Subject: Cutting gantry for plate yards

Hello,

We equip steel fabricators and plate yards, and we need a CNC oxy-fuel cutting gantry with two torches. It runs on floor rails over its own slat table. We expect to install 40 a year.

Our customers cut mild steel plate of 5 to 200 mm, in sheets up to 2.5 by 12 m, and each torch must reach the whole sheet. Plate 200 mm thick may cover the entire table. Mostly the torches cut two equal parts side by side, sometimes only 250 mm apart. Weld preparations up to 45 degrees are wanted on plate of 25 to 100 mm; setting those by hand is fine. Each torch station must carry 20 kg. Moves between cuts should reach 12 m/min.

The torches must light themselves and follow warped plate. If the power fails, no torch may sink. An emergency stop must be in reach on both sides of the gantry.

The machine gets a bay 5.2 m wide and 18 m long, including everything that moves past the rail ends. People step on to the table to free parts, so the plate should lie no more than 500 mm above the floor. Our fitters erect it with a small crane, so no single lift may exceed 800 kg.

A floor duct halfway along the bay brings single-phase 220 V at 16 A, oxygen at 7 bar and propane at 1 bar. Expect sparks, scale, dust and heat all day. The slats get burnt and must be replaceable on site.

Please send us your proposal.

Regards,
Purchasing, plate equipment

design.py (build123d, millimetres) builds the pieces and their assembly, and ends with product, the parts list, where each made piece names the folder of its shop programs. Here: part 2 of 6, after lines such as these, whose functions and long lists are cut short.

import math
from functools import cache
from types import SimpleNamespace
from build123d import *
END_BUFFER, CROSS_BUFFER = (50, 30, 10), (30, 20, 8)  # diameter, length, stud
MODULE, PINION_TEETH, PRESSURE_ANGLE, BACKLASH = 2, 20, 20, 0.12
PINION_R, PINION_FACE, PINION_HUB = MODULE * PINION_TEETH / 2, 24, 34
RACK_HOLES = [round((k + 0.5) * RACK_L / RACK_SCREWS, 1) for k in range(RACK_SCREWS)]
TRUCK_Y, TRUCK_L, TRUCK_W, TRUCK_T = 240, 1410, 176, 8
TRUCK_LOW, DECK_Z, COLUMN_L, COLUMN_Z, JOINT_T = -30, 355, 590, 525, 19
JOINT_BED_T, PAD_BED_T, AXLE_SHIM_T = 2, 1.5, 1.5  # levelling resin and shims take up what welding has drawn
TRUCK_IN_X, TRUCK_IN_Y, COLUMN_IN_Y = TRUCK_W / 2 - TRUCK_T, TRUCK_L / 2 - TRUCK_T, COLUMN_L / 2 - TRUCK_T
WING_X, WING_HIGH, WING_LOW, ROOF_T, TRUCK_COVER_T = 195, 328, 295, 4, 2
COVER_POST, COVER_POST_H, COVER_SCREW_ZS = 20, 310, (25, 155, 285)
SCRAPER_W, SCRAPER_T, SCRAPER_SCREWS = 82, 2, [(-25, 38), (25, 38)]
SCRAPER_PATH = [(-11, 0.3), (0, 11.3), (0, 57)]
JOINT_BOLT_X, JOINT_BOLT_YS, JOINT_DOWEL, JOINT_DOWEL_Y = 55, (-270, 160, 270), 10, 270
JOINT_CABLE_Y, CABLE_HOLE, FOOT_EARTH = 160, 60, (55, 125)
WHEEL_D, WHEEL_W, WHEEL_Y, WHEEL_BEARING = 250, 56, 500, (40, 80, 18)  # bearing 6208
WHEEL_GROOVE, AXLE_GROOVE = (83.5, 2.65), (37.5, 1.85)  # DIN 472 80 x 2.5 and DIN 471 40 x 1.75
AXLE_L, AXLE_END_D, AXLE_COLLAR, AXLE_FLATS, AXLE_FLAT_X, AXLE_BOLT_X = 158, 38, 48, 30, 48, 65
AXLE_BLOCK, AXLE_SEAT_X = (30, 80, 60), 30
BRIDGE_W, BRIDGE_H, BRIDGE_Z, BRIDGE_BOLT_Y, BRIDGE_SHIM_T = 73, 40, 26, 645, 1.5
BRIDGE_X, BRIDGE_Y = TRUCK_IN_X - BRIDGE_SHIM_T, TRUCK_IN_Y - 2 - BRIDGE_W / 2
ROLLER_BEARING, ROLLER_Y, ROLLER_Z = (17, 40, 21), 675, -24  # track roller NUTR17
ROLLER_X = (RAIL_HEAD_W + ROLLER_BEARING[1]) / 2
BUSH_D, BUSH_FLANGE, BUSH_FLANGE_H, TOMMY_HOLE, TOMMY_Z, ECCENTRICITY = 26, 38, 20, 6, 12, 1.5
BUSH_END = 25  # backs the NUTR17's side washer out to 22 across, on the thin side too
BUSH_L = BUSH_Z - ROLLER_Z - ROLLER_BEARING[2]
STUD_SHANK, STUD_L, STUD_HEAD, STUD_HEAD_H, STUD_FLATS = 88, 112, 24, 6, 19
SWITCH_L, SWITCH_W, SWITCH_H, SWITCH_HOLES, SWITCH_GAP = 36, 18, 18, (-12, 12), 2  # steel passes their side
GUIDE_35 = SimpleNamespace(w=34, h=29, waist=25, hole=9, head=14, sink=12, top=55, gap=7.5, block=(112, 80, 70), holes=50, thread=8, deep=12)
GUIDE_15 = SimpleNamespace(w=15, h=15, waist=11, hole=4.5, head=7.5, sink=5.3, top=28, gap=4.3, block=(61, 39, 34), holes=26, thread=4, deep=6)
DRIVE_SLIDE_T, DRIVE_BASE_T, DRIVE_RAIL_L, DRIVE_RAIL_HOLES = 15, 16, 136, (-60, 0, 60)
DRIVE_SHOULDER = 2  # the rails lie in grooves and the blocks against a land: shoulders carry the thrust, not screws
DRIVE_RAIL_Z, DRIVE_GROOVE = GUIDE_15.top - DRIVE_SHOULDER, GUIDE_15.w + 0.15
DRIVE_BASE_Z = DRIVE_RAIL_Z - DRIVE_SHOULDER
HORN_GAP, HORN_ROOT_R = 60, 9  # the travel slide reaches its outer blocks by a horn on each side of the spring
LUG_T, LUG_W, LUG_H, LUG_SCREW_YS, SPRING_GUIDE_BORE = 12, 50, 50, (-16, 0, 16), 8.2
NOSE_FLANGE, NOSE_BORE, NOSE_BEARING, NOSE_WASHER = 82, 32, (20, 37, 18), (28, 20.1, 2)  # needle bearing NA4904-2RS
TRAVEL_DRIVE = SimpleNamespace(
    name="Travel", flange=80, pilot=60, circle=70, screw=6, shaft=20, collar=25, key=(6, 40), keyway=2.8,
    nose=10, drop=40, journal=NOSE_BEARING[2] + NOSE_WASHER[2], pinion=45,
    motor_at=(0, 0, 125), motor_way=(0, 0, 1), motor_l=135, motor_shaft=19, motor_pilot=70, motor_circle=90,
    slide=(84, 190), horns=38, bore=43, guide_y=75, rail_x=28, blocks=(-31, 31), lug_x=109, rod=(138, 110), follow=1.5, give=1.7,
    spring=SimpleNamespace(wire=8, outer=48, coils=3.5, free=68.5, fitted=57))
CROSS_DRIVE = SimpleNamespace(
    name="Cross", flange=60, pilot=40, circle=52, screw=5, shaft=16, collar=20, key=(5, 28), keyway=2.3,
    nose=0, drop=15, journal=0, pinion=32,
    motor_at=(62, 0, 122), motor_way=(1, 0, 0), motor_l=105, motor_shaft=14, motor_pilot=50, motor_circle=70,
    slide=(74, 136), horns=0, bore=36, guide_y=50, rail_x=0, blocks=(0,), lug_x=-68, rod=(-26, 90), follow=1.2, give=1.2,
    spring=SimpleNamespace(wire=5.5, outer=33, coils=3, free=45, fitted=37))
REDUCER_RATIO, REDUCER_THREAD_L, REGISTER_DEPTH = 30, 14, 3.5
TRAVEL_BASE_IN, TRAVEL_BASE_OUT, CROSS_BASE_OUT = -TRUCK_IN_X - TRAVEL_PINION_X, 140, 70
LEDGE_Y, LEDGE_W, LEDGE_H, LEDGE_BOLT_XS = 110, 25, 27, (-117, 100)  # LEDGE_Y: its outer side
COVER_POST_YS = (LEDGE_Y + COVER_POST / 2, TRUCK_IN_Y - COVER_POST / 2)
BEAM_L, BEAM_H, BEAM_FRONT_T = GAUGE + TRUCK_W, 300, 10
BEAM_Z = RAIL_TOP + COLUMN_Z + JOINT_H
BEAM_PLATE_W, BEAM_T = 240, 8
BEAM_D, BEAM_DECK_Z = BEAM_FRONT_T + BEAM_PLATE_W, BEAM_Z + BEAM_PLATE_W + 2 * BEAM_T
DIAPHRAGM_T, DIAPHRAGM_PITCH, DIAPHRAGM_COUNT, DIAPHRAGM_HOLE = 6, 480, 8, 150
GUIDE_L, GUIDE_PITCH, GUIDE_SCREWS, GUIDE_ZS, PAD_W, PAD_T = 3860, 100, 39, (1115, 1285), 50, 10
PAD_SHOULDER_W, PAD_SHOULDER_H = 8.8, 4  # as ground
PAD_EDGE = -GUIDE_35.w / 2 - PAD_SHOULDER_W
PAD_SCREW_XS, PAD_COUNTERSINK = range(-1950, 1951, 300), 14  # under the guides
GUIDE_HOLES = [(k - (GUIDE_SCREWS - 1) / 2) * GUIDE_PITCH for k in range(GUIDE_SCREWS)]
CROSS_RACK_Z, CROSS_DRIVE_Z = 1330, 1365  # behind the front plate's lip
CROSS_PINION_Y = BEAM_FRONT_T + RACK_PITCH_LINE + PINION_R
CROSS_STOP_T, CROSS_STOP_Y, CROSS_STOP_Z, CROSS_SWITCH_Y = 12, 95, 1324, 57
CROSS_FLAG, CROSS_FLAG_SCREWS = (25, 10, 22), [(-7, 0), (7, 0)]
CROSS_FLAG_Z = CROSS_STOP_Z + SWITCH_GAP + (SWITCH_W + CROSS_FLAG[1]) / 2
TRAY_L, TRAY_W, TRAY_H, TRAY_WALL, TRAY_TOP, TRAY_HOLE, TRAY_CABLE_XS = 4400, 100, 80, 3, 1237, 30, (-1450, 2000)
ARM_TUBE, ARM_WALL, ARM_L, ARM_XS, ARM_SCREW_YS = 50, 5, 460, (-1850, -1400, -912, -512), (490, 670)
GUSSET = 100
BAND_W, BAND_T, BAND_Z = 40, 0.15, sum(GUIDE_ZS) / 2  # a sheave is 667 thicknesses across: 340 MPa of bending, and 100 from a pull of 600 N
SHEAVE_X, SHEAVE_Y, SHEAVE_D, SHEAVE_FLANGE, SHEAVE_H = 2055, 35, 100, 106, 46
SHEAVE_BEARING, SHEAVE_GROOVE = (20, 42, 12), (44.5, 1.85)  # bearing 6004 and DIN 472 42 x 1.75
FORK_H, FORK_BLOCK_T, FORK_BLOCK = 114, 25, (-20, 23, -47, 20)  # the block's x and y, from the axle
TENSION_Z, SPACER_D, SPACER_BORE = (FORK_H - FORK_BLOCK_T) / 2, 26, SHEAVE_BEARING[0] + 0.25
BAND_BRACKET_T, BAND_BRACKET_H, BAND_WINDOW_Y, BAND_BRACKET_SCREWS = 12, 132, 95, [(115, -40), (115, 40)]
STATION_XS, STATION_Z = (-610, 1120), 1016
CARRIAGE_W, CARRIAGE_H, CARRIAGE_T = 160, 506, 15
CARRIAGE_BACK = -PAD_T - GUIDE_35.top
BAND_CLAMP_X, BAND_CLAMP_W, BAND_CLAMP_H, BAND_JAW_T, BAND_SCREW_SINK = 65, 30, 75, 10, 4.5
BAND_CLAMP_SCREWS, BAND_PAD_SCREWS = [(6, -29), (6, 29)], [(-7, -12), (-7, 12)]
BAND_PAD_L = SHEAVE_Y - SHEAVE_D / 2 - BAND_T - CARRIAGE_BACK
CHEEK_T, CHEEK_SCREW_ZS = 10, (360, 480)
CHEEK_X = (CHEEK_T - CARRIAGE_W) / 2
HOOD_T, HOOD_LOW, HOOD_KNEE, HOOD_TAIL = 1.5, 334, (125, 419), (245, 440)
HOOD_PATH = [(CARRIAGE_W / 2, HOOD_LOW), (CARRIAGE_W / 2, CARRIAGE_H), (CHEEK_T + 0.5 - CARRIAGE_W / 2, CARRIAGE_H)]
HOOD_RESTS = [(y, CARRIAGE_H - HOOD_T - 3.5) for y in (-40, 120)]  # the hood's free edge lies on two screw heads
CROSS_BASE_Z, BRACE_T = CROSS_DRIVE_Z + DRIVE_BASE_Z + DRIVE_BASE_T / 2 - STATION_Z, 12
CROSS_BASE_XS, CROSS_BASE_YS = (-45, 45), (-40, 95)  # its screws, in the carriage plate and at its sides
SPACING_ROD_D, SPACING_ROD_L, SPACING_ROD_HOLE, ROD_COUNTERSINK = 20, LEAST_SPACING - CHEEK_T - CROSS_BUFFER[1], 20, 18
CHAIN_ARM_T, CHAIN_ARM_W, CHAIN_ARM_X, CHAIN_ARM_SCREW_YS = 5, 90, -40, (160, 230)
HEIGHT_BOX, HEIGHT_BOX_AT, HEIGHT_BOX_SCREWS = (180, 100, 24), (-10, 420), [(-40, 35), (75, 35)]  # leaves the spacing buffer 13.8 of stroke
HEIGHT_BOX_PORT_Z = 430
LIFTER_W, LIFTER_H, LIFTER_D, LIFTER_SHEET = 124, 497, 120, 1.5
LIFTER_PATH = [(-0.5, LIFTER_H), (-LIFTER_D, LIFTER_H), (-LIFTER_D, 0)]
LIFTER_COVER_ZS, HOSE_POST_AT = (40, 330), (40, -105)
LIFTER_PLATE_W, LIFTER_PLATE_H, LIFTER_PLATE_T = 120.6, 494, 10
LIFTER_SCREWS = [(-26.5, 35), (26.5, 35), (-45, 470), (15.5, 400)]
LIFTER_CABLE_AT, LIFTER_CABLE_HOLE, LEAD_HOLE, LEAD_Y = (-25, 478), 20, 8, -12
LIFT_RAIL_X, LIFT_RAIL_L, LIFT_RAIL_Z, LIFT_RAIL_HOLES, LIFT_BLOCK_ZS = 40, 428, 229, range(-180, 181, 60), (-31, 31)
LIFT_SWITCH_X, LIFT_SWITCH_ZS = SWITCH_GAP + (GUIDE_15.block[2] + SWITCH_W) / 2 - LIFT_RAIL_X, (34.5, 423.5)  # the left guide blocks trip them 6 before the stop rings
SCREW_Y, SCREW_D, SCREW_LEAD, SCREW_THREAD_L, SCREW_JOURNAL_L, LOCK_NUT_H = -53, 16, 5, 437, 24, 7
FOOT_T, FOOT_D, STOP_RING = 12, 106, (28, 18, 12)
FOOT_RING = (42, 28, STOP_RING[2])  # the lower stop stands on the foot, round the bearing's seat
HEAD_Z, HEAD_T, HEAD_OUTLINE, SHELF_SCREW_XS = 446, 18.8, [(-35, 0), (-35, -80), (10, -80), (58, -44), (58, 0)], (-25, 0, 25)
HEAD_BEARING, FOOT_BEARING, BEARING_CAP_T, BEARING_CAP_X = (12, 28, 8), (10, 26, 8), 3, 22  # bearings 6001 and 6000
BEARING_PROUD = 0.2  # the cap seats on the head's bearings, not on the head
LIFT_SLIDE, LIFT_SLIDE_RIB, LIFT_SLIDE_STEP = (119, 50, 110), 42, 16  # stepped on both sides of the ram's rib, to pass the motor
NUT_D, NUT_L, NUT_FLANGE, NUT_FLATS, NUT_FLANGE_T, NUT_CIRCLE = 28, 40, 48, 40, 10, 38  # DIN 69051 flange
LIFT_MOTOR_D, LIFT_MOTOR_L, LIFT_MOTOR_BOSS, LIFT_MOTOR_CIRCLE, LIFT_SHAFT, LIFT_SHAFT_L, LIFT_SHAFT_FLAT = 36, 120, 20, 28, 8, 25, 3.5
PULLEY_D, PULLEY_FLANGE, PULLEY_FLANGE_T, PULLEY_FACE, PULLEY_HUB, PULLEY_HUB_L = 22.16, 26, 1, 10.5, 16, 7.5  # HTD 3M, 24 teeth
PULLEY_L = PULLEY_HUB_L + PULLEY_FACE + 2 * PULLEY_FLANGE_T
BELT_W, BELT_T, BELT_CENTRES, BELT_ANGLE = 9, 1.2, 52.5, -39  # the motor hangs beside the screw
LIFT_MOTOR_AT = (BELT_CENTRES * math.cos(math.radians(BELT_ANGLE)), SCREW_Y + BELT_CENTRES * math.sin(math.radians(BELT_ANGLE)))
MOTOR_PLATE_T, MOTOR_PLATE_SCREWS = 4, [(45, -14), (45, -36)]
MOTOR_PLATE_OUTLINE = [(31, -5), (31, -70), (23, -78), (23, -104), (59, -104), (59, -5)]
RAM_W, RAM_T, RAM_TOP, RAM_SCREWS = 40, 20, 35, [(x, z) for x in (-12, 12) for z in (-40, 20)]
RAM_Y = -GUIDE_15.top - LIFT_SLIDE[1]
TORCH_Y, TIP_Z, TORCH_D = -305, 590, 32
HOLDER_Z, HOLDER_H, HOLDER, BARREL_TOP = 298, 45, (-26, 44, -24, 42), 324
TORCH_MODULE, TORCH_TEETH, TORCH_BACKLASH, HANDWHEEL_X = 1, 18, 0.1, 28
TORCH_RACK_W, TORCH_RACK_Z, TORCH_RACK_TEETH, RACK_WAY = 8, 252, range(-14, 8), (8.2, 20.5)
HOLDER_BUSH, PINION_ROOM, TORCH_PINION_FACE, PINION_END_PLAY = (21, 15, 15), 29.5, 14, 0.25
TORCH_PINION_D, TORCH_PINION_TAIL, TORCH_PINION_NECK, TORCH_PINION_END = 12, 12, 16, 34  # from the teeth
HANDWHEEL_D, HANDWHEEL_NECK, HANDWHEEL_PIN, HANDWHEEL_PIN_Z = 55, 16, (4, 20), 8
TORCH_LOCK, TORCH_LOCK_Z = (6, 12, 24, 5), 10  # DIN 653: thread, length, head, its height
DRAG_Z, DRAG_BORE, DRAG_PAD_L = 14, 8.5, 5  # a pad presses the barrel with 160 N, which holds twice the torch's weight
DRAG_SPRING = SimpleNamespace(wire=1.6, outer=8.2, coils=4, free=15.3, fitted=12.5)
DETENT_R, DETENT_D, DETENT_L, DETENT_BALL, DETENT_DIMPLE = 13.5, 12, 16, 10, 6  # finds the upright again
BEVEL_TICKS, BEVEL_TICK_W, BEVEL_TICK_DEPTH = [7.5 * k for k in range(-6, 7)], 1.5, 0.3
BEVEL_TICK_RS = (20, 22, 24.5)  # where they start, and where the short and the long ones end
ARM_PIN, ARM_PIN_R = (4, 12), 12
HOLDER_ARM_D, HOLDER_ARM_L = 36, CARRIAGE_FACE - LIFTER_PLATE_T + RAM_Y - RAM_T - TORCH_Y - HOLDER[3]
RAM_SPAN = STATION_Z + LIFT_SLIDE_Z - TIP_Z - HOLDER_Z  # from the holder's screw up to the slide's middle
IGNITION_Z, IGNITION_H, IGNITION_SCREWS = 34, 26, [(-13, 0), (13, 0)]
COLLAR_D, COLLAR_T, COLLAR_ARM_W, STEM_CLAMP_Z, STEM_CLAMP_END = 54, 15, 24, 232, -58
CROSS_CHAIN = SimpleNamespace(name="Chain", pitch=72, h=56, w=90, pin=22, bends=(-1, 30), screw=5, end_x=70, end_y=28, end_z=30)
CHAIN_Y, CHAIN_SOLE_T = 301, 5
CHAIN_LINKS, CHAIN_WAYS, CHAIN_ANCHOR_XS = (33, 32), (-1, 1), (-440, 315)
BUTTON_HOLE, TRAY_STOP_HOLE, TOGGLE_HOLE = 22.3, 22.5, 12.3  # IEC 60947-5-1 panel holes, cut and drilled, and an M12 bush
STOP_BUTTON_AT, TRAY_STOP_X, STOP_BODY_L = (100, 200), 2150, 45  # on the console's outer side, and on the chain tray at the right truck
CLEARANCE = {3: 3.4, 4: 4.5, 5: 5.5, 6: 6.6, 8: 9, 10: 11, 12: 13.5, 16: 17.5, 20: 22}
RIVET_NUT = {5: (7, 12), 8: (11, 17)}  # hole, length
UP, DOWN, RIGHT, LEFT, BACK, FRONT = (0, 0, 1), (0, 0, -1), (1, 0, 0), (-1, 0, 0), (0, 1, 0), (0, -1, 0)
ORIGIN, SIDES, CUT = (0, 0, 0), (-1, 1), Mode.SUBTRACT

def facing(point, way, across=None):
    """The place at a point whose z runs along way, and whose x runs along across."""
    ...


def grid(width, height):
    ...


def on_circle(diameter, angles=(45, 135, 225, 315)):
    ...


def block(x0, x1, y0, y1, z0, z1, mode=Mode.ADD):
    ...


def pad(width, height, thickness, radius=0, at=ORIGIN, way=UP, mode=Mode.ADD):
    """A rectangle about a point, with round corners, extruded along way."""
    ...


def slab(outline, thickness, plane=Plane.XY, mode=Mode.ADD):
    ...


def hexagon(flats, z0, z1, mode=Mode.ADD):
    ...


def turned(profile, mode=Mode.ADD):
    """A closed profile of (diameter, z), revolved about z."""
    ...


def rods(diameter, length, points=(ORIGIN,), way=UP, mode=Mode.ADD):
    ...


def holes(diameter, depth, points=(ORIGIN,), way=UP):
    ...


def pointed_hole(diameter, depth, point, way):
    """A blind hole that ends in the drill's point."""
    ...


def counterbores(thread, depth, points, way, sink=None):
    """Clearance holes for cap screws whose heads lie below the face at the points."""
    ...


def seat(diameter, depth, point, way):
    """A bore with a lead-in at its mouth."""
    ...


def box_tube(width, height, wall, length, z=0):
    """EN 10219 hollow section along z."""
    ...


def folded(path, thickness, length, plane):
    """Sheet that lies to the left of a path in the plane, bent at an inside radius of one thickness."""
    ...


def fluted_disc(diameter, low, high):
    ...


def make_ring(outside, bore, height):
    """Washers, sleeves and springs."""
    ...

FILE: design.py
def cover_screws():
    return [(s * y, z) for s in SIDES for y in COVER_POST_YS for z in COVER_SCREW_ZS]


@cache
def make_truck_cover():
    with BuildPart() as cover:
        block(1 - TRUCK_IN_Y, TRUCK_IN_Y - 1, 0, WING_LOW - ROOF_T - TRUCK_LOW - 0.5, 0, TRUCK_COVER_T)
        holes(8, TRUCK_COVER_T, cover_screws())
    return cover.part


@cache
def make_rail_scraper():
    with BuildPart() as scraper:
        folded(SCRAPER_PATH, SCRAPER_T, SCRAPER_W, Plane.YZ.offset(-SCRAPER_W / 2))
        with BuildSketch(Plane.XZ), Locations(*SCRAPER_SCREWS):
            SlotOverall(20, CLEARANCE[6], rotation=90)
        extrude(amount=SCRAPER_T, mode=CUT)
    return scraper.part


@cache
def make_axle_block():
    with BuildPart() as seat_block:
        pad(*AXLE_BLOCK)
        holes(12, 32)
    return seat_block.part


@cache
def make_axle_shim():
    """Its thickness is picked on assembly, until the wheel stands square on the rail."""
    with BuildPart() as shim:
        pad(AXLE_BLOCK[0] - 2, AXLE_END_D, AXLE_SHIM_T, 3)
        holes(CLEARANCE[12], AXLE_SHIM_T)
    return shim.part


def bearing_bore(bearing, groove, width):
    """The bore of a wheel with two bearings side by side, between a shoulder and a circlip."""
    _, outside, pair = bearing
    holes(0.88 * outside // 1, width, [(0, 0, -width / 2)])
    seat(outside - 0.014, width / 2 + pair, (0, 0, width / 2), DOWN)  # M7: the outer rings turn under the load
    holes(*groove, [(0, 0, pair)])


@cache
def make_wheel():
    with BuildPart() as wheel:
        Cylinder(WHEEL_D / 2, WHEEL_W)
        chamfer(wheel.edges().filter_by(GeomType.CIRCLE), 2)
        bearing_bore(WHEEL_BEARING, WHEEL_GROOVE, WHEEL_W)
    return wheel.part


@cache
def make_wheel_axle():
    bore, pair = WHEEL_BEARING[0] - 0.02, WHEEL_BEARING[2]  # g6
    end, groove, width = AXLE_L / 2, *AXLE_GROOVE
    with BuildPart() as axle:
        turned([(0, -end), (AXLE_END_D - 2, -end), (AXLE_END_D, 1 - end), (AXLE_END_D, -AXLE_SEAT_X), (AXLE_COLLAR, -AXLE_SEAT_X), (AXLE_COLLAR, -pair), (bore, -pair),
                (bore, AXLE_SEAT_X - 2), (AXLE_END_D, AXLE_SEAT_X), (AXLE_END_D, end - 1), (AXLE_END_D - 2, end), (0, end)])
        turned([(groove, pair), (bore, pair), (bore, pair + width), (groove, pair + width)], CUT)
        for sy, sz in grid(2, 2):
            block(-bore, bore, sy * AXLE_FLATS / 2, sy * bore, sz * AXLE_FLAT_X, sz * end, CUT)
        holes(CLEARANCE[12], AXLE_FLATS, [(0, -AXLE_FLATS / 2, s * AXLE_BOLT_X) for s in SIDES], BACK)
    return axle.part


@cache
def make_roller_bridge():
    with BuildPart() as bridge:
        Box(2 * BRIDGE_X, BRIDGE_W, BRIDGE_H)
        chamfer(bridge.edges().filter_by(Axis.Z), 4)  # clears the truck's welds
        for s in SIDES:
            seat(BUSH_D, BRIDGE_H, (s * ROLLER_X, ROLLER_Y - BRIDGE_Y, BRIDGE_H / 2), DOWN)
            holes(20, 36, [(s * BRIDGE_X, BRIDGE_BOLT_Y - BRIDGE_Y)], (-s, 0, 0))
            holes(10, BRIDGE_X - ROLLER_X, [(s * BRIDGE_X, ROLLER_Y - BRIDGE_Y)], (-s, 0, 0))
    return bridge.part


@cache
def make_bridge_shim():
    """Fills the gap between the bridge and the welded side; its thickness is picked on assembly."""
    with BuildPart() as shim:
        pad(BRIDGE_H, BRIDGE_H, BRIDGE_SHIM_T, 3)
        holes(CLEARANCE[20], BRIDGE_SHIM_T)
    return shim.part


@cache
def make_eccentric_bush():
    """With stud, roller and nut it is one cartridge, which a tommy bar turns and a set screw locks."""
    body, top = BUSH_D - 0.04, BUSH_FLANGE_H
    with BuildPart() as bush:
        turned([(0, -BUSH_L), (BUSH_END, -BUSH_L), (body, 1 - BUSH_L), (body, 0), (BUSH_FLANGE, 0), (BUSH_FLANGE, top - 1), (BUSH_FLANGE - 2, top), (0, top)])
        holes(ROLLER_BEARING[0], BUSH_L + top, [(0, -ECCENTRICITY, -BUSH_L)])
        for x, y in on_circle(BUSH_FLANGE, range(0, 360, 60)):
            pointed_hole(TOMMY_HOLE, TOMMY_HOLE, (x, y, TOMMY_Z), (-x, -y, 0))
    return bush.part


@cache
def make_roller_stud():
    shaft, head, low = ROLLER_BEARING[0] - 0.03, STUD_HEAD, -STUD_HEAD_H
    with BuildPart() as stud:
        turned([(0, low), (head - 1, low), (head, low + 0.5), (head, 0), (shaft, 0), (shaft, STUD_SHANK - 4.5), (16, STUD_SHANK - 4), (16, STUD_L - 1.5), (13, STUD_L), (0, STUD_L)])
        turned([(13, STUD_SHANK - 4), (shaft, STUD_SHANK - 4), (shaft, STUD_SHANK), (13, STUD_SHANK)], CUT)  # thread relief
        for s in SIDES:  # spanner flats
            block(s * STUD_FLATS / 2, s * head, -head, head, low, 0, CUT)
    return stud.part


# ==== Sprung rack drives


def spur_teeth(module, count, backlash, face, way):
    """An involute wheel about z, from z = 0."""
    alpha, pitch_r = math.radians(PRESSURE_ANGLE), module * count / 2
    tip, root, base = pitch_r + module, pitch_r - 1.25 * module, pitch_r * math.cos(alpha)
    radii = [base + (tip - base) * f for f in (0, 0.1, 0.35, 0.65, 1)]

    def flank(radius, tooth, side):
        roll = math.acos(min(base / radius, 1))
        half = (math.pi * module / 2 - backlash) / (2 * pitch_r) + math.tan(alpha) - alpha - math.tan(roll) + roll
        return on_circle(2 * radius, [tooth * 360 / count + side * math.degrees(half)])[0]

    with BuildSketch() as section:
        with BuildLine():
            for tooth in range(count):
                for side in SIDES:
                    Line(flank(root, tooth, side), flank(base, tooth, side))
                    Spline(*[flank(radius, tooth, side) for radius in radii])
                RadiusArc(flank(tip, tooth, -1), flank(tip, tooth, 1), -tip)
                RadiusArc(flank(root, tooth, 1), flank(root, tooth + 1, -1), -root)
        make_face()
    extrude(section.sketch, face, dir=way)


def pinion(drive):
    with BuildPart() as gear:
        spur_teeth(MODULE, PINION_TEETH, BACKLASH, PINION_FACE, UP)
        rods(PINION_HUB, drive.pinion)
        seat(drive.shaft, drive.pinion, (0, 0, drive.pinion), DOWN)
        block(0, drive.shaft / 2 + drive.keyway, -drive.key[0] / 2, drive.key[0] / 2, 0, drive.pinion, CUT)  # DIN 6885 keyway
    return gear.part


def block_screws(drive):
    return [(drive.rail_x + at + x, s * drive.guide_y + y) for s in SIDES for at in drive.blocks for x, y in grid(GUIDE_15.holes, GUIDE_15.holes)]


def lug_screws(drive):
    return [(drive.lug_x + LUG_T / 2, y) for y in LUG_SCREW_YS]


def ledge_bolts():
    return [(x, s * (LEDGE_Y - LEDGE_W / 2)) for x in LEDGE_BOLT_XS for s in SIDES]


def drive_slide(drive):
    side = math.copysign(1, drive.lug_x)
    with BuildPart() as slide:
        pad(drive.slide[0] + drive.horns, drive.slide[1], DRIVE_SLIDE_T, 3, (drive.horns / 2, 0), DOWN)
        if drive.horns:
            pad(2 * drive.horns, HORN_GAP, DRIVE_SLIDE_T, HORN_ROOT_R, (drive.slide[0] / 2 + drive.horns, 0), DOWN, CUT)
        for s in SIDES:
            block(-drive.slide[0], drive.slide[0], s * (drive.guide_y - GUIDE_15.block[2] / 2), s * drive.slide[1], -DRIVE_SHOULDER, 0, CUT)
        if drive.nose:
            seat(drive.bore, DRIVE_SLIDE_T, ORIGIN, DOWN)
        else:
            holes(drive.bore, DRIVE_SLIDE_T, way=DOWN)
            seat(drive.pilot, REGISTER_DEPTH, ORIGIN, DOWN)
        counterbores(drive.screw, DRIVE_SLIDE_T, [(x, y, -DRIVE_SLIDE_T) for x, y in on_circle(drive.circle)], UP)
        holes(CLEARANCE[4], DRIVE_SLIDE_T, block_screws(drive), DOWN)
        holes(8, 16, [(side * drive.slide[0] / 2, 0, -DRIVE_SLIDE_T / 2)], (-side, 0, 0))
    return slide.part


def drive_base_seats(drive):
    for s in SIDES:
        block(TRAVEL_BASE_IN, TRAVEL_BASE_OUT, s * drive.guide_y - DRIVE_GROOVE / 2, s * drive.guide_y + DRIVE_GROOVE / 2, 0, DRIVE_SHOULDER, CUT)
    holes(4, DRIVE_BASE_T, [(drive.rail_x + x, s * drive.guide_y) for s in SIDES for x in DRIVE_RAIL_HOLES])
    holes(CLEARANCE[6], DRIVE_BASE_T, lug_screws(drive))


def spring_guide(drive):
    """Seats the spring against its nut; at peak force its end meets the lug, with the teeth still in mesh."""
    spring = drive.spring
    sleeve, length = spring.outer - 2 * spring.wire - 1, spring.fitted - drive.give
    with BuildPart() as guide:
        turned([(0, -3), (spring.outer, -3), (spring.outer, 0), (sleeve, 0), (sleeve, length - 1), (sleeve - 2, length), (0, length)])
        holes(SPRING_GUIDE_BORE, length + 3, [(0, 0, -3)])
    return guide.part


def coil_spring(spring):
    return make_ring(spring.outer, spring.outer - 2 * spring.wire, spring.fitted)


def motor_screws(drive):
    return [(facing(drive.motor_at, drive.motor_way) * Pos(x, y)).position for x, y in on_circle(drive.motor_circle)]


def carrier_top(drive):
    """The output ends just clear of the input."""
    return drive.motor_at[2] + (6 if drive.motor_at[0] else -52.2)


def make_reducer(drive):
    inward = tuple(-c for c in drive.motor_way)
    with BuildPart() as case:
        rods(drive.flange - 0.2, drive.motor_at[2] - 29)
        rods(drive.pilot - 0.03, 3, way=DOWN)
        pad(drive.flange, drive.flange, drive.motor_at[0] + drive.flange / 2, 4, drive.motor_at, inward)  # motor adapter
        holes(drive.screw, REDUCER_THREAD_L, on_circle(drive.circle))
        holes(drive.screw - 1, 12, motor_screws(drive), inward)
        holes(drive.motor_pilot, 4, [drive.motor_at], inward)
        holes(32.1, 52.1, [drive.motor_at], inward)
        holes(12, 56, [drive.motor_at], inward)
        holes(drive.collar + 0.1, carrier_top(drive) + 3.1, [(0, 0, -3)])
        holes(drive.pilot + 0.1, 20.2, [(0, 0, 19.9)])
    return case.part


def shaft_end(drive):
    """From the reducer's face; it ends 1 inside the pinion, which the end screw clamps."""
    return 1 - drive.drop - drive.journal - drive.pinion


def make_reducer_output(drive):
    end = shaft_end(drive)
    with BuildPart() as shaft:
        turned([(0, end), (drive.shaft - 1.6, end), (drive.shaft, end + 0.8), (drive.shaft, -drive.drop), (drive.collar, -drive.drop),
                (drive.collar, carrier_top(drive)), (0, carrier_top(drive))])
        rods(drive.pilot, 20, [(0, 0, 20)])  # planet carrier
        holes(drive.screw, 18, [(0, 0, end)])
        with BuildSketch(Plane(key_place(drive))):
            SlotOverall(drive.key[1], drive.key[0])
        extrude(amount=drive.key[0], mode=CUT)
    return shaft.part


def key_place(drive):
    return facing((drive.shaft / 2 + drive.keyway - 0.3 - drive.key[0], 0, shaft_end(drive) + drive.pinion / 2), RIGHT, UP)


def make_key(drive):
    with BuildPart() as key:
        with BuildSketch():
            SlotOverall(drive.key[1], drive.key[0] - 0.02)  # h9
        extrude(amount=drive.key[0])
    return key.part


def keyed_shaft(drive, mode):
    rods(drive.motor_shaft, 30, way=DOWN, mode=mode)
    block(0, drive.motor_shaft / 2 + 2, -2.5, 2.5, -30, -5, mode)


def make_reducer_input(drive):
    with BuildPart() as hub:
        rods(32, 47, [(0, 0, -5)], DOWN)
        keyed_shaft(drive, CUT)
    return hub.part


def make_servo_motor(drive):
    side, stack = drive.flange, drive.motor_l - 28
    with BuildPart() as case:
        pad(side, side, stack, 4)
        holes(15, stack, [(x, y, 8) for x, y in on_circle(drive.motor_circle + 3)])  # room for the screws
        for x, y in grid(side, side):
            pad(20, 20, stack, at=(x, y, 8), mode=CUT)
        holes(CLEARANCE[drive.screw - 1], 8, on_circle(drive.motor_circle))
        rods(drive.motor_pilot - 0.03, 3, way=DOWN)
        rods(side - 12, 28, [(0, 0, stack)])  # encoder cap
        rods(16, 12, [(s * 13, 0, drive.motor_l) for s in SIDES])  # power and encoder sockets
        holes(drive.motor_shaft + 0.1, stack + 3.1, [(0, 0, -3)])
        holes(0.55 * side + 1, stack - 29.8, [(0, 0, 14.9)])
    return case.part


def make_servo_rotor(drive):
    with BuildPart() as rotor:
        keyed_shaft(drive, Mode.ADD)
        rods(drive.motor_shaft, drive.motor_l - 28)
        rods(0.55 * drive.flange, drive.motor_l - 58, [(0, 0, 15)])
    return rotor.part


@cache
def make_travel_pinion():
    return pinion(TRAVEL_DRIVE)


@cache
def make_cross_pinion():
    return pinion(CROSS_DRIVE)


@cache
def make_travel_drive_slide():
    return drive_slide(TRAVEL_DRIVE)


@cache
def make_cross_drive_slide():
    return drive_slide(CROSS_DRIVE)


@cache
def make_travel_spring_guide():
    return spring_guide(TRAVEL_DRIVE)


@cache
def make_cross_spring_guide():
    return spring_guide(CROSS_DRIVE)


def make_travel_mesh_spring():
    return coil_spring(TRAVEL_DRIVE.spring)


def make_cross_mesh_spring():
    return coil_spring(CROSS_DRIVE.spring)


@cache
def make_drive_nose():
    """Carries a needle bearing next to the teeth, so that the reducer's shaft hangs over by 14 only."""
    drive = TRAVEL_DRIVE
    sleeve, low = drive.bore - 0.04, drive.nose - drive.drop - NOSE_BEARING[2] + 0.5
    with BuildPart() as nose:
        turned([(NOSE_BORE, low), (sleeve - 1, low), (sleeve, low + 0.5), (sleeve, 0), (NOSE_FLANGE, 0), (NOSE_FLANGE, drive.nose), (NOSE_BORE, drive.nose)])
        seat(NOSE_BEARING[1] - 0.02, NOSE_BEARING[2] - 1, (0, 0, low), UP)  # N7
        seat(drive.pilot, REGISTER_DEPTH, (0, 0, drive.nose), DOWN)
        holes(CLEARANCE[drive.screw], drive.nose, on_circle(drive.circle))
    return nose.part


@cache
def make_drive_ledge():
    with BuildPart() as ledge:
        block(TRAVEL_BASE_IN, TRAVEL_BASE_OUT, -LEDGE_W / 2, LEDGE_W / 2, 0, LEDGE_H)
        holes(10, LEDGE_H, [(x, 0) for x in LEDGE_BOLT_XS])
    return ledge.part


@cache
def make_travel_drive_base():
    """Four screws hold it under the ledges; the whole drive comes out sideways, with the truck on its rail."""
    with BuildPart() as base:
        block(TRAVEL_BASE_IN + 2, TRAVEL_BASE_OUT, 2 - LEDGE_Y, LEDGE_Y - 2, 0, DRIVE_BASE_T)
        pad(TRAVEL_DRIVE.flange + 16, TRAVEL_DRIVE.flange + 10, DRIVE_BASE_T, 6, mode=CUT)
        drive_base_seats(TRAVEL_DRIVE)
        holes(CLEARANCE[10], DRIVE_BASE_T, ledge_bolts())
    return base.part


@cache
def make_cross_drive_base():
    front, cheek, hood, middle = CARRIAGE_BACK - CROSS_PINION_Y, CARRIAGE_W / 2 - CHEEK_T, HOOD_T - CARRIAGE_W / 2, DRIVE_BASE_T / 2
    with BuildPart() as base:
        block(front, CROSS_BASE_OUT, hood, cheek, 0, DRIVE_BASE_T)
        pad(2 * CROSS_BASE_OUT + CROSS_DRIVE.flange + 8, CROSS_DRIVE.flange + 8, DRIVE_BASE_T, 6, (CROSS_BASE_OUT, 0), mode=CUT)
        drive_base_seats(CROSS_DRIVE)
        holes(6, 18, [(front, y, middle) for y in CROSS_BASE_XS], RIGHT)
        holes(6, 18, [(CROSS_BASE_YS[1] - CROSS_PINION_Y, cheek, middle)], FRONT)
        holes(4, 12, [(y - CROSS_PINION_Y, hood, middle) for y in CROSS_BASE_YS], BACK)
    return base.part


@cache
def make_spring_lug():
    with BuildPart() as lug:
        block(0, LUG_T, -LUG_W / 2, LUG_W / 2, -LUG_H, 0)
        holes(CLEARANCE[8], LUG_T, [(0, 0, -DRIVE_BASE_Z - DRIVE_SLIDE_T / 2)], RIGHT)
        holes(6, 18, [(LUG_T / 2, y) for y in LUG_SCREW_YS], DOWN)
    return lug.part


# ==== Beam


@cache
def make_beam_front():
    """Half of the front plate: the laser's table is shorter than the beam. Its lip carries the cross rack."""
    end, band = BEAM_L / 2, BAND_Z - BEAM_Z
    with BuildPart() as front:
        block(0, end, 0, BEAM_H, 0, BEAM_FRONT_T)
        block(SHEAVE_X + FORK_BLOCK[0] - 8, end, band - FORK_H / 2 - 0.3, band + FORK_H / 2 + 0.3, 0, BEAM_FRONT_T, CUT)
        block(SHEAVE_X - SHEAVE_FLANGE / 2, end, band - SHEAVE_H / 2 - 2, band + SHEAVE_H / 2 + 2, 0, BEAM_FRONT_T, CUT)
        holes(CLEARANCE[8], BEAM_FRONT_T, [(x, CROSS_RACK_Z - BEAM_Z) for x in RACK_HOLES])
        holes(6, BEAM_FRONT_T, [(x, z - BEAM_Z) for x in PAD_SCREW_XS if x > 0 for z in GUIDE_ZS])
    return front.part


@cache
def make_beam_plate():
    with BuildPart() as plate:
        pad(BEAM_L, BEAM_PLATE_W, BEAM_T)
    return plate.part


@cache
def make_beam_rib():
    with BuildPart() as rib:
        pad(BEAM_PLATE_W - BEAM_T, BEAM_PLATE_W, DIAPHRAGM_T)
        chamfer(rib.edges().filter_by(Axis.Z), 12)
        holes(DIAPHRAGM_HOLE, DIAPHRAGM_T)  # the band returns through it
    return rib.part


@cache
def make_beam_end():
    low = BEAM_Z + BEAM_T - BAND_Z
    with BuildPart() as end:
        block(BEAM_FRONT_T, BEAM_D - BEAM_T, low, low + BEAM_PLATE_W, 0, BEAM_T)
        block(0, BAND_WINDOW_Y, -FORK_H / 2 - 0.5, FORK_H / 2 + 0.5, 0, BEAM_T, CUT)
        holes(8, BEAM_T, BAND_BRACKET_SCREWS)
    return end.part


def make_guide_pad():
    """A drawn angle section, ground loose and never welded. The rail rests on the shoulder along its lower edge."""
    with BuildPart() as strip:
        block(-BEAM_L / 2, BEAM_L / 2, PAD_EDGE, PAD_EDGE + PAD_W, PAD_BED_T, PAD_T)
        block(-BEAM_L / 2, BEAM_L / 2, PAD_EDGE, -GUIDE_35.w / 2, PAD_T, PAD_T + PAD_SHOULDER_H)
        holes(8, PAD_T, [(x, 0) for x in GUIDE_HOLES])
        with Locations(*[(x, 0, PAD_T) for x in PAD_SCREW_XS]):
            CounterSinkHole(CLEARANCE[6] / 2, PAD_COUNTERSINK / 2, PAD_T, 90)
    return strip.part


def make_pad_bedding():
    with BuildPart() as bed:
        block(-BEAM_L / 2, BEAM_L / 2, PAD_EDGE, PAD_EDGE + PAD_W, 0, PAD_BED_T)
        holes(CLEARANCE[6], PAD_BED_T, [(x, 0) for x in PAD_SCREW_XS])
    return bed.part


def beam_joint(thickness):
    pad(TRUCK_W, COLUMN_L, thickness)
    holes(CLEARANCE[16], thickness, [(s * JOINT_BOLT_X, y) for s in SIDES for y in JOINT_BOLT_YS])
    holes(CABLE_HOLE, thickness, [(0, JOINT_CABLE_Y)])


@cache
def make_beam_foot():
    with BuildPart() as foot:
        beam_joint(JOINT_T)
        holes(JOINT_DOWEL, JOINT_T, [(0, s * JOINT_DOWEL_Y) for s in SIDES])
        holes(6, JOINT_T, [FOOT_EARTH])
    return foot.part


def make_joint_bedding():
    with BuildPart() as bed:
        beam_joint(JOINT_BED_T)
        holes(CLEARANCE[JOINT_DOWEL], JOINT_BED_T, [(0, s * JOINT_DOWEL_Y) for s in SIDES])
    return bed.part


@cache
def make_beam_gusset():
    with BuildPart() as gusset:
        slab([(10, 0), (GUSSET, 0), (GUSSET, 12), (12, GUSSET), (0, GUSSET), (0, 10)], BEAM_T)
    return gusset.part

def anchor_screws(station):
    return [(CHAIN_ANCHOR_XS[station] - CHAIN_WAYS[station] * CROSS_CHAIN.end_x, CHAIN_Y + s * CROSS_CHAIN.end_y, TRAY_TOP) for s in SIDES]


@cache
def make_chain_tray():
    """The chains lie on it, and the right drive's cables run inside it."""
    with BuildPart() as tray:
        box_tube(TRAY_W, TRAY_H, TRAY_WALL, TRAY_L, -TRAY_L / 2)
        holes(RIVET_NUT[5][0], TRAY_WALL, [(y - BEAM_D - TRAY_W / 2, TRAY_H / 2, x) for station in (0, 1) for x, y, _ in anchor_screws(station)], FRONT)
        holes(TRAY_HOLE, TRAY_WALL, [(TRAY_W / 2, 0, x) for x in TRAY_CABLE_XS], LEFT)
        holes(TRAY_STOP_HOLE, TRAY_WALL, [(TRAY_W / 2, 0, TRAY_STOP_X)], LEFT)
    return tray.part


@cache
def make_outrigger():
    with BuildPart() as arm:
        box_tube(ARM_TUBE, ARM_TUBE, ARM_WALL, ARM_L)
        holes(RIVET_NUT[8][0], ARM_WALL, [(0, -ARM_TUBE / 2, y - BEAM_D) for y in ARM_SCREW_YS], BACK)
    return arm.part


@cache
def make_cross_stop():
    switch = CROSS_SWITCH_Y - CROSS_STOP_Y
    with BuildPart() as stop:
        block(switch - 20, 20, BEAM_DECK_Z - CROSS_STOP_Z, 17, 0, CROSS_STOP_T)
        block(switch - 20, -20, SWITCH_W / 2, 17, 0, CROSS_STOP_T, CUT)  # the flag passes over it
        holes(CROSS_BUFFER[2], CROSS_STOP_T)
        holes(CLEARANCE[4], CROSS_STOP_T, [(switch + y, 0) for y in SWITCH_HOLES])
    return stop.part


# ==== Steel band


@cache
def make_steel_band():
    with BuildPart() as band:
        with BuildSketch():
            SlotCenterToCenter(2 * SHEAVE_X, SHEAVE_D + 2 * BAND_T)
            SlotCenterToCenter(2 * SHEAVE_X, SHEAVE_D, mode=CUT)
        extrude(amount=BAND_W / 2, both=True)
    return band.part


@cache
def make_band_sheave():
    half = BAND_W / 2 + 0.2
    with BuildPart() as sheave:
        Cylinder(SHEAVE_FLANGE / 2, SHEAVE_H)
        turned([(SHEAVE_D, -half), (SHEAVE_FLANGE, -half), (SHEAVE_FLANGE, half), (SHEAVE_D, half)], CUT)
        bearing_bore(SHEAVE_BEARING, SHEAVE_GROOVE, SHEAVE_H)
    return sheave.part


@cache
def make_sheave_axle():
    with BuildPart() as axle:
        Cylinder(SHEAVE_BEARING[0] / 2 - 0.01, FORK_H)
        chamfer(axle.edges().filter_by(GeomType.CIRCLE), 1)
        turned([(0, FORK_H / 2 - 3), (3.46, FORK_H / 2), (0, FORK_H / 2)], CUT)  # centre hole
    return axle.part


def make_sheave_spacer():
    return make_ring(SPACER_D, SPACER_BORE, FORK_H / 2 - FORK_BLOCK_T - SHEAVE_BEARING[2])


@cache
def make_sheave_block():
    """Slides in the beam's notch; the tension stud is screwed through it on to the axle."""
    with BuildPart() as slider:
        block(*FORK_BLOCK, -FORK_BLOCK_T / 2, FORK_BLOCK_T / 2)
        seat(SHEAVE_BEARING[0], FORK_BLOCK_T, (0, 0, FORK_BLOCK_T / 2), DOWN)
        holes(8, FORK_BLOCK[1], way=RIGHT)
    return slider.part


@cache
def make_band_bracket():
    with BuildPart() as bracket:
        block(-12, BAND_WINDOW_Y + 40, -BAND_BRACKET_H / 2, BAND_BRACKET_H / 2, 0, BAND_BRACKET_T)
        pad(2 * BAND_WINDOW_Y, SHEAVE_H + 6, BAND_BRACKET_T, 6, mode=CUT)
        holes(CLEARANCE[8], BAND_BRACKET_T, [*BAND_BRACKET_SCREWS, *[(SHEAVE_Y, s * TENSION_Z) for s in SIDES]])
    return bracket.part


@cache
def make_band_pad():
    with BuildPart() as anvil:
        pad(BAND_CLAMP_W, BAND_CLAMP_H, BAND_PAD_L)
        holes(CLEARANCE[6], BAND_PAD_L, BAND_CLAMP_SCREWS)
        holes(5, 16, BAND_PAD_SCREWS)
    return anvil.part


@cache
def make_band_clamp():
    with BuildPart() as clamp:
        pad(BAND_CLAMP_W, BAND_CLAMP_H, BAND_JAW_T)
        holes(6, BAND_JAW_T, BAND_CLAMP_SCREWS)
    return clamp.part


# ==== Carriages


def carriage_block_screws():
    return [(x, z - STATION_Z + dz) for z in GUIDE_ZS for x, dz in grid(GUIDE_35.holes, GUIDE_35.holes)]


def at_band_clamp(points):
    return [(BAND_CLAMP_X + x, BAND_Z - STATION_Z + z) for x, z in points]


@cache
def make_carriage_plate():
    t = CARRIAGE_T
    with BuildPart() as plate:
        pad(CARRIAGE_W, CARRIAGE_H, t, at=(0, CARRIAGE_H / 2))
        counterbores(8, t, [(x, z, t) for x, z in carriage_block_screws()], DOWN)
        counterbores(6, t, [(x, CROSS_BASE_Z, t) for x in CROSS_BASE_XS], DOWN)
        counterbores(5, t, [(x, z, t) for x, z in at_band_clamp(BAND_PAD_SCREWS)], DOWN)
        counterbores(6, t, [(x, z, t) for x, z in at_band_clamp(BAND_CLAMP_SCREWS)], DOWN, BAND_SCREW_SINK)
        holes(CLEARANCE[5], t, [(CHEEK_X, z) for z in CHEEK_SCREW_ZS])
        holes(6, t, LIFTER_SCREWS)
        holes(LIFTER_CABLE_HOLE, t, [LIFTER_CABLE_AT])
    return plate.part


def height_box_screws():
    return [(HEIGHT_BOX_AT[0] + y, HEIGHT_BOX_AT[1] + z) for y, z in HEIGHT_BOX_SCREWS]


@cache
def make_carriage_cheek():
    """Carries the height controller and the chain arm; its tab meets the buffers behind the beam's lip."""
    tab, middle, flag = BEAM_DECK_Z + 6 - STATION_Z, CHEEK_T / 2, CROSS_FLAG_Z - STATION_Z
    step = [(42, flag - CROSS_FLAG[1] / 2), (78, flag - CROSS_FLAG[1] / 2), (78, tab)]  # clears the limit switches
    with BuildPart() as cheek:
        slab([(CARRIAGE_BACK, HOOD_LOW), (42, HOOD_LOW), *step, (HOOD_KNEE[0], tab), HOOD_KNEE, HOOD_TAIL, (HOOD_TAIL[0], CARRIAGE_H), (CARRIAGE_BACK, CARRIAGE_H)], CHEEK_T)
        holes(5, 16, [(CARRIAGE_BACK, z, middle) for z in CHEEK_SCREW_ZS], RIGHT)
        holes(5, 16, [(y, CARRIAGE_H, middle) for y in CHAIN_ARM_SCREW_YS], FRONT)
        holes(CLEARANCE[6], CHEEK_T, [(CROSS_BASE_YS[1], CROSS_BASE_Z)])
        with Locations((CROSS_STOP_Y, CROSS_STOP_Z - STATION_Z, CHEEK_T)):
            CounterSinkHole(CLEARANCE[8] / 2, ROD_COUNTERSINK / 2, counter_sink_angle=90)
        holes(4, CHEEK_T, height_box_screws() + HOOD_RESTS)
        holes(CLEARANCE[4], CHEEK_T, [(CROSS_SWITCH_Y + y, flag) for y, _ in CROSS_FLAG_SCREWS])
        holes(40, CHEEK_T, [(HEIGHT_BOX_AT[0], HEIGHT_BOX_PORT_Z)])
    return cheek.part


@cache
def make_cross_flag():
    """Trips a limit switch 11 before the cheek meets the buffer."""
    with BuildPart() as flag:
        pad(*CROSS_FLAG)
        holes(4, 16, CROSS_FLAG_SCREWS)
    return flag.part


@cache
def make_cheek_brace():
    """Ties the follower's cheek to its plate, as the drive base does on the master"""
    cheek, middle, (_, right), rear = CHEEK_T - CARRIAGE_W / 2, BRACE_T / 2, CROSS_BASE_XS, CROSS_BASE_YS[1]
    with BuildPart() as brace:
        slab([(cheek, CARRIAGE_BACK), (right + 15, CARRIAGE_BACK), (right + 15, CARRIAGE_BACK + 20), (cheek + 20, rear + 15), (cheek, rear + 15)], BRACE_T)
        holes(6, 18, [(x, CARRIAGE_BACK, middle) for x in CROSS_BASE_XS], BACK)
        holes(6, 18, [(cheek, rear, middle)], RIGHT)
    return brace.part


@cache
def make_drive_hood():
    with BuildPart() as hood:
        folded(HOOD_PATH, HOOD_T, HOOD_TAIL[0] - CARRIAGE_BACK - 0.5, Plane.XZ.offset(-HOOD_TAIL[0]))
        slab([(HOOD_KNEE[0], HOOD_LOW), (HOOD_TAIL[0], HOOD_LOW), HOOD_TAIL, HOOD_KNEE], CARRIAGE_W, Plane.YZ, CUT)
        holes(CLEARANCE[4], HOOD_T, [(CARRIAGE_W / 2, y, CROSS_BASE_Z) for y in CROSS_BASE_YS], LEFT)
    return hood.part


@cache
def make_chain_arm():
    with BuildPart() as arm:
        block(-CHAIN_ARM_W / 2, CHAIN_ARM_W / 2, CHAIN_ARM_SCREW_YS[0] - 15 - CHAIN_Y, CROSS_CHAIN.w / 2, 0, CHAIN_ARM_T)
        fillet(arm.edges().filter_by(Axis.Z), 3)
        holes(CLEARANCE[5], CHAIN_ARM_T, [(CHEEK_X - CHAIN_ARM_X, y - CHAIN_Y) for y in CHAIN_ARM_SCREW_YS])
        holes(5, CHAIN_ARM_T, [(0, s * CROSS_CHAIN.end_y) for s in SIDES])
    return arm.part


@cache
def make_spacing_rod():
    with BuildPart() as rod:
        rods(SPACING_ROD_D, SPACING_ROD_L)
        holes(8, SPACING_ROD_HOLE)
        holes(CROSS_BUFFER[2], SPACING_ROD_HOLE, [(0, 0, SPACING_ROD_L)], DOWN)
    return rod.part


@cache
def make_height_controller():
    with BuildPart() as box:
        pad(*HEIGHT_BOX, 6)
        fillet(box.edges().group_by(Axis.Z)[0], 2)
        counterbores(4, HEIGHT_BOX[2], HEIGHT_BOX_SCREWS, UP, HEIGHT_BOX[2] / 2)
        rods(12, 10, [(-70, -HEIGHT_BOX[1] / 2, HEIGHT_BOX[2] / 2)], FRONT)  # coaxial socket
        rods(18, 10, [(60, HEIGHT_BOX[1] / 2, HEIGHT_BOX[2] / 2)], BACK)  # supply and signals
    return box.part


# ==== Lifters


def shelf_screws(thickness, z=0):
    return [(x, z + thickness / 2 + 1) for x in SHELF_SCREW_XS]


def lifter_shelf_screws():
    return shelf_screws(FOOT_T) + shelf_screws(HEAD_T, HEAD_Z)


@cache
def make_lifter_back():
    t = LIFTER_PLATE_T
    with BuildPart() as plate:
        pad(LIFTER_PLATE_W, LIFTER_PLATE_H, t, at=(0, LIFTER_PLATE_H / 2))
        counterbores(6, t, [(x, z, t) for x, z in LIFTER_SCREWS], DOWN)
        counterbores(5, t, lifter_shelf_screws(), UP)
        counterbores(4, t, [(LIFT_SWITCH_X, z + dz) for z in LIFT_SWITCH_ZS for dz in SWITCH_HOLES], UP)
        holes(4, t, [(s * LIFT_RAIL_X, LIFT_RAIL_Z + z) for s in SIDES for z in LIFT_RAIL_HOLES])
        holes(LIFTER_CABLE_HOLE, t, [LIFTER_CABLE_AT])
        for s in SIDES:
            holes(4, 11, [(s * LIFTER_PLATE_W / 2, z, t / 2) for z in LIFTER_COVER_ZS], (-s, 0, 0))
    return plate.part


def shelf_threads(thickness):
    """In the edge of a plate that stands out from the back plate."""
    holes(5, 17, [(x, 0, z) for x, z in shelf_screws(thickness)], FRONT)


@cache
def make_lifter_foot():
    with BuildPart() as foot:
        pad(LIFTER_PLATE_W, FOOT_D, FOOT_T, at=(0, -FOOT_D / 2))
        shelf_threads(FOOT_T)
        holes(20, FOOT_T, [(0, SCREW_Y)])
        seat(FOOT_BEARING[1], FOOT_BEARING[2] + 0.5, (0, SCREW_Y, FOOT_T), DOWN)
        pad(RAM_W + 6, RAM_T + 6, FOOT_T, 6, (0, RAM_Y - RAM_T / 2), mode=CUT)
    return foot.part


@cache
def make_lifter_head():
    with BuildPart() as head:
        slab(HEAD_OUTLINE, HEAD_T)
        shelf_threads(HEAD_T)
        holes(LEAD_HOLE, HEAD_T, [(s * LIFT_SWITCH_X, LEAD_Y) for s in SIDES])
        holes(23, HEAD_T, [(0, SCREW_Y)])
        seat(HEAD_BEARING[1], 2 * HEAD_BEARING[2] - BEARING_PROUD, (0, SCREW_Y, HEAD_T), DOWN)
        holes(4, 14, [(s * BEARING_CAP_X, SCREW_Y, HEAD_T) for s in SIDES], DOWN)
        holes(5, HEAD_T, MOTOR_PLATE_SCREWS)
    return head.part


@cache
def make_bearing_cap():
    with BuildPart() as cap:
        pad(2 * BEARING_CAP_X + 14, 38, BEARING_CAP_T, 6)
        holes(24, BEARING_CAP_T)
        holes(CLEARANCE[4], BEARING_CAP_T, [(s * BEARING_CAP_X, 0) for s in SIDES])
    return cap.part


@cache
def make_lift_motor_plate():
    """Slides on its slots to tension the belt."""
    with BuildPart() as plate:
        slab(MOTOR_PLATE_OUTLINE, MOTOR_PLATE_T)
        with Locations(LIFT_MOTOR_AT):
            holes(LIFT_MOTOR_BOSS + 0.3, MOTOR_PLATE_T)
            holes(CLEARANCE[3], MOTOR_PLATE_T, on_circle(LIFT_MOTOR_CIRCLE))
        with BuildSketch(), Locations(*MOTOR_PLATE_SCREWS):
            SlotCenterToCenter(3, CLEARANCE[5], rotation=90)
        extrude(amount=MOTOR_PLATE_T, mode=CUT)
    return plate.part


def lift_block_screws():
    return [(s * LIFT_RAIL_X + x, at + z) for s in SIDES for at in LIFT_BLOCK_ZS for x, z in grid(GUIDE_15.holes, GUIDE_15.holes)]


@cache
def make_lift_slide():
    width, depth, height = LIFT_SLIDE
    flange = height / 2 - NUT_FLANGE_T
    with BuildPart() as slide:
        Box(*LIFT_SLIDE)
        for s in SIDES:
            block(s * LIFT_SLIDE_RIB / 2, s * width, -depth, LIFT_SLIDE_STEP - depth / 2, -height, height, CUT)
        block(-LIFT_SLIDE_RIB / 2, LIFT_SLIDE_RIB / 2, -depth, depth, flange, height, CUT)  # for the nut's flange
        holes(NUT_D, NUT_L + 1, [(0, 0, flange)], DOWN)
        holes(STOP_RING[1], height, [(0, 0, -height / 2)])
        holes(5, 15, level(on_circle(NUT_CIRCLE), flange), DOWN)
        holes(5, 13, [(x, -depth / 2, z) for x, z in RAM_SCREWS], BACK)
        counterbores(4, depth, [(x, -depth / 2, z) for x, z in lift_block_screws()], BACK, depth / 2)
    return slide.part


@cache
def make_ram():
    with BuildPart() as ram:
        block(-RAM_W / 2, RAM_W / 2, -HOLDER_H / 2, RAM_SPAN + RAM_TOP, 0, RAM_T)
        holes(CLEARANCE[10], RAM_T)
        holes(CLEARANCE[5], RAM_T, [(x, RAM_SPAN + z) for x, z in RAM_SCREWS])
        holes(4, 14, [(x, IGNITION_Z + z, RAM_T) for x, z in IGNITION_SCREWS], DOWN)
        holes(ARM_PIN[0], ARM_PIN[1] / 2 + 1, [(0, ARM_PIN_R, RAM_T)], DOWN)
    return ram.part


def make_stop_ring():
    return make_ring(*STOP_RING)


def make_foot_stop_ring():
    return make_ring(*FOOT_RING)


@cache
def make_lifter_cover():
    with BuildPart() as cover:
        folded(LIFTER_PATH, LIFTER_SHEET, LIFTER_W - 2 * LIFTER_SHEET, Plane.YZ.offset(LIFTER_SHEET - LIFTER_W / 2))
        holes(6, LIFTER_SHEET, [(*HOSE_POST_AT, LIFTER_H)], DOWN)
    return cover.part


@cache
def make_lifter_side():
    with BuildPart() as side:
        slab([*LIFTER_PATH, (LIFTER_PATH[0][0], 0)], LIFTER_SHEET)
        fillet(side.edges().filter_by(Axis.Z).sort_by_distance(LIFTER_PATH[1])[0], 2 * LIFTER_SHEET)
        holes(CLEARANCE[4], LIFTER_SHEET, [(-LIFTER_PLATE_T / 2, z) for z in LIFTER_COVER_ZS])
    return side.part


@cache
def make_ball_screw():
    low, high, top, neck = FOOT_BEARING[0] + 0.01, HEAD_BEARING[0], SCREW_THREAD_L, SCREW_THREAD_L + SCREW_JOURNAL_L
    with BuildPart() as screw:
        turned([(0, -11), (low - 1, -11), (low, -10.5), (low, 0), (SCREW_D - 2, 0), (SCREW_D, 1), (SCREW_D, top), (high, top), (high, neck), (0, neck)])
        rods(LIFT_SHAFT, PULLEY_L, [(0, 0, neck)])
        block(LIFT_SHAFT_FLAT, LIFT_SHAFT, -4, 4, neck + 1, neck + PULLEY_L, CUT)  # flat for the pulley's set screw
    return screw.part


@cache
def make_ball_nut():
    with BuildPart() as nut:
        rods(NUT_FLANGE, NUT_FLANGE_T)
        pad(NUT_FLATS, NUT_FLANGE + 2, NUT_FLANGE_T, mode=Mode.INTERSECT)
        turned([(0, 0), (NUT_D - 0.02, 0), (NUT_D - 0.02, 1 - NUT_L), (NUT_D - 2, -NUT_L), (0, -NUT_L)])
        holes(CLEARANCE[5], NUT_FLANGE_T, on_circle(NUT_CIRCLE, (45, 90, 135, 225, 270, 315)))
        Hole(SCREW_D / 2 + 0.05)
    return nut.part


@cache
def make_screw_lock_nut():
    with BuildPart() as nut:
        rods(17, 3)
        hexagon(19, 3, LOCK_NUT_H)
        holes(HEAD_BEARING[0], LOCK_NUT_H)
    return nut.part


@cache
def make_lift_pulley():
    low, high = PULLEY_HUB_L + PULLEY_FLANGE_T, PULLEY_L - PULLEY_FLANGE_T
    with BuildPart() as pulley:
        rods(PULLEY_HUB, PULLEY_HUB_L)
        rods(PULLEY_FLANGE, PULLEY_FLANGE_T, [(0, 0, PULLEY_HUB_L), (0, 0, high)])
        rods(PULLEY_D, PULLEY_FACE, [(0, 0, low)])
        holes(LIFT_SHAFT, PULLEY_L)
        holes(4, PULLEY_HUB / 2, [(0, 0, PULLEY_HUB_L / 2)], RIGHT)
    return pulley.part


@cache
def make_lift_belt():
    with BuildPart() as belt:
        with BuildSketch(), Locations((BELT_CENTRES / 2, 0)):
            SlotCenterToCenter(BELT_CENTRES, PULLEY_D + 2 * BELT_T)
            SlotCenterToCenter(BELT_CENTRES, PULLEY_D, mode=CUT)
        extrude(amount=BELT_W / 2, both=True)
    return belt.part


@cache
def make_lift_motor():
    d = LIFT_MOTOR_D
    with BuildPart() as motor:
        turned([(0, -2.5), (LIFT_MOTOR_BOSS, -2.5), (LIFT_MOTOR_BOSS, 0), (d, 0), (d, 36), (d - 1, 37), (d - 1, 95), (d - 4, 96), (d - 4, LIFT_MOTOR_L), (0, LIFT_MOTOR_L)])
        holes(3, 8, on_circle(LIFT_MOTOR_CIRCLE))
        holes(LIFT_SHAFT + 0.1, 12, [(0, 0, -2.5)])
        holes(20.1, 10.2, [(0, 0, 8.9)])
    return motor.part


@cache
def make_lift_motor_shaft():
    with BuildPart() as shaft:
        rods(LIFT_SHAFT, LIFT_SHAFT_L + 9, [(0, 0, -LIFT_SHAFT_L)])
        rods(20, 10, [(0, 0, 9)])
        block(LIFT_SHAFT_FLAT, LIFT_SHAFT, -4, 4, -LIFT_SHAFT_L, -6, CUT)
    return shaft.part


# ==== Torches


@cache
def make_holder_arm():
    with BuildPart() as arm:
        rods(HOLDER_ARM_D, HOLDER_ARM_L)
        holes(CLEARANCE[10], HOLDER_ARM_L)
        pointed_hole(ARM_PIN[0], ARM_PIN[1] / 2 + 1, (0, ARM_PIN_R), UP)
        pointed_hole(DETENT_DIMPLE, 3, (0, -DETENT_R, HOLDER_ARM_L), DOWN)
        holes(2, 2, [(-HOLDER_ARM_D / 2, 0, HOLDER_ARM_L - 3)], RIGHT)  # the index of the bevel scale
    return arm.part


def bevel_ticks():
    """The two ends of each, as x and z on the holder's rear face."""
    start, short, long = BEVEL_TICK_RS
    return [[on_circle(2 * radius, [180 + angle])[0] for radius in (start, short if angle % 15 else long)] for angle in BEVEL_TICKS]


@cache
def make_torch_holder():
    """The handwheel's pinion racks the barrel up and down in it; the rear screw lets it swivel for bevels."""
    left, _, front, back = HOLDER
    with BuildPart() as holder:
        block(*HOLDER, -HOLDER_H / 2, HOLDER_H / 2)
        seat(TORCH_D, HOLDER_H, (0, 0, HOLDER_H / 2), DOWN)
        block(0, RACK_WAY[1], -RACK_WAY[0] / 2, RACK_WAY[0] / 2, -HOLDER_H / 2, HOLDER_H / 2, CUT)
        seat(HOLDER_BUSH[0], PINION_ROOM, (HANDWHEEL_X, front, 0), BACK)
        holes(TORCH_PINION_D, back, [(HANDWHEEL_X, 0)], BACK)
        holes(TORCH_LOCK[0], -left, [(0, 0, TORCH_LOCK_Z)], LEFT)
        holes(10, back, way=BACK)
        holes(DRAG_BORE, back, [(0, 0, DRAG_Z)], BACK)
        holes(10, 14, [(0, back, DRAG_Z)], FRONT)
        holes(DETENT_D, DETENT_L + 2, [(0, back, -DETENT_R)], FRONT)
        with BuildSketch(Plane.XZ.offset(-back)):
            for start, end in bevel_ticks():
                SlotCenterPoint((Vector(start) + Vector(end)) / 2, end, BEVEL_TICK_W)
        extrude(amount=BEVEL_TICK_DEPTH, mode=CUT)
    return holder.part


@cache
def make_torch_pinion():
    """Cut on its shaft, which runs in the holder behind the teeth and in a bush before them."""
    shaft, neck, tail, end = TORCH_PINION_D - 0.05, HOLDER_BUSH[1] - 0.08, -TORCH_PINION_FACE - TORCH_PINION_TAIL, TORCH_PINION_END
    with BuildPart() as gear:
        spur_teeth(TORCH_MODULE, TORCH_TEETH, TORCH_BACKLASH, TORCH_PINION_FACE, DOWN)
        turned([(0, tail), (shaft - 1.2, tail), (shaft, tail + 0.6), (shaft, 0), (neck, 0), (neck, TORCH_PINION_NECK - 0.5), (neck - 1, TORCH_PINION_NECK),
                (shaft, TORCH_PINION_NECK), (shaft, end - 0.6), (shaft - 1.2, end), (0, end)])
        holes(HANDWHEEL_PIN[0], TORCH_PINION_D, [(-TORCH_PINION_D / 2, 0, TORCH_PINION_NECK + HANDWHEEL_PIN_Z)], RIGHT)
    return gear.part


@cache
def make_handwheel():
    pin, hub = HANDWHEEL_PIN
    with BuildPart() as wheel:
        rods(hub, HANDWHEEL_NECK)
        fluted_disc(HANDWHEEL_D, HANDWHEEL_NECK, HANDWHEEL_NECK + 14)
        holes(TORCH_PINION_D, TORCH_PINION_END - TORCH_PINION_NECK + 2)
        holes(pin + 0.1, hub, [(-hub / 2, 0, HANDWHEEL_PIN_Z)], RIGHT)
    return wheel.part


@cache
def make_drag_pad():
    with BuildPart() as shoe:
        rods(DRAG_BORE - 0.5, DRAG_PAD_L)
    return shoe.part


def make_drag_spring():
    return coil_spring(DRAG_SPRING)


@cache
def make_ball_plunger():
    """Its ball lies on the rim of the arm's dimple, at z = 0."""
    with BuildPart() as plunger:
        rods(DETENT_D + 0.06, DETENT_L, [(0, 0, -2)], DOWN)
        with Locations((0, 0, -math.sqrt(DETENT_BALL ** 2 - DETENT_DIMPLE ** 2) / 2)):
            Sphere(DETENT_BALL / 2)
    return plunger.part


def torch_collar(left):
    """A collar on the barrel, with a set screw; it reaches to x = left."""
    pad(COLLAR_D / 2 - left, COLLAR_D, COLLAR_T, 12, ((COLLAR_D / 2 + left) / 2, 0))
    seat(TORCH_D, COLLAR_T, (0, 0, COLLAR_T), DOWN)
    holes(6, COLLAR_D / 2, [(0, 0, COLLAR_T / 2)], FRONT)
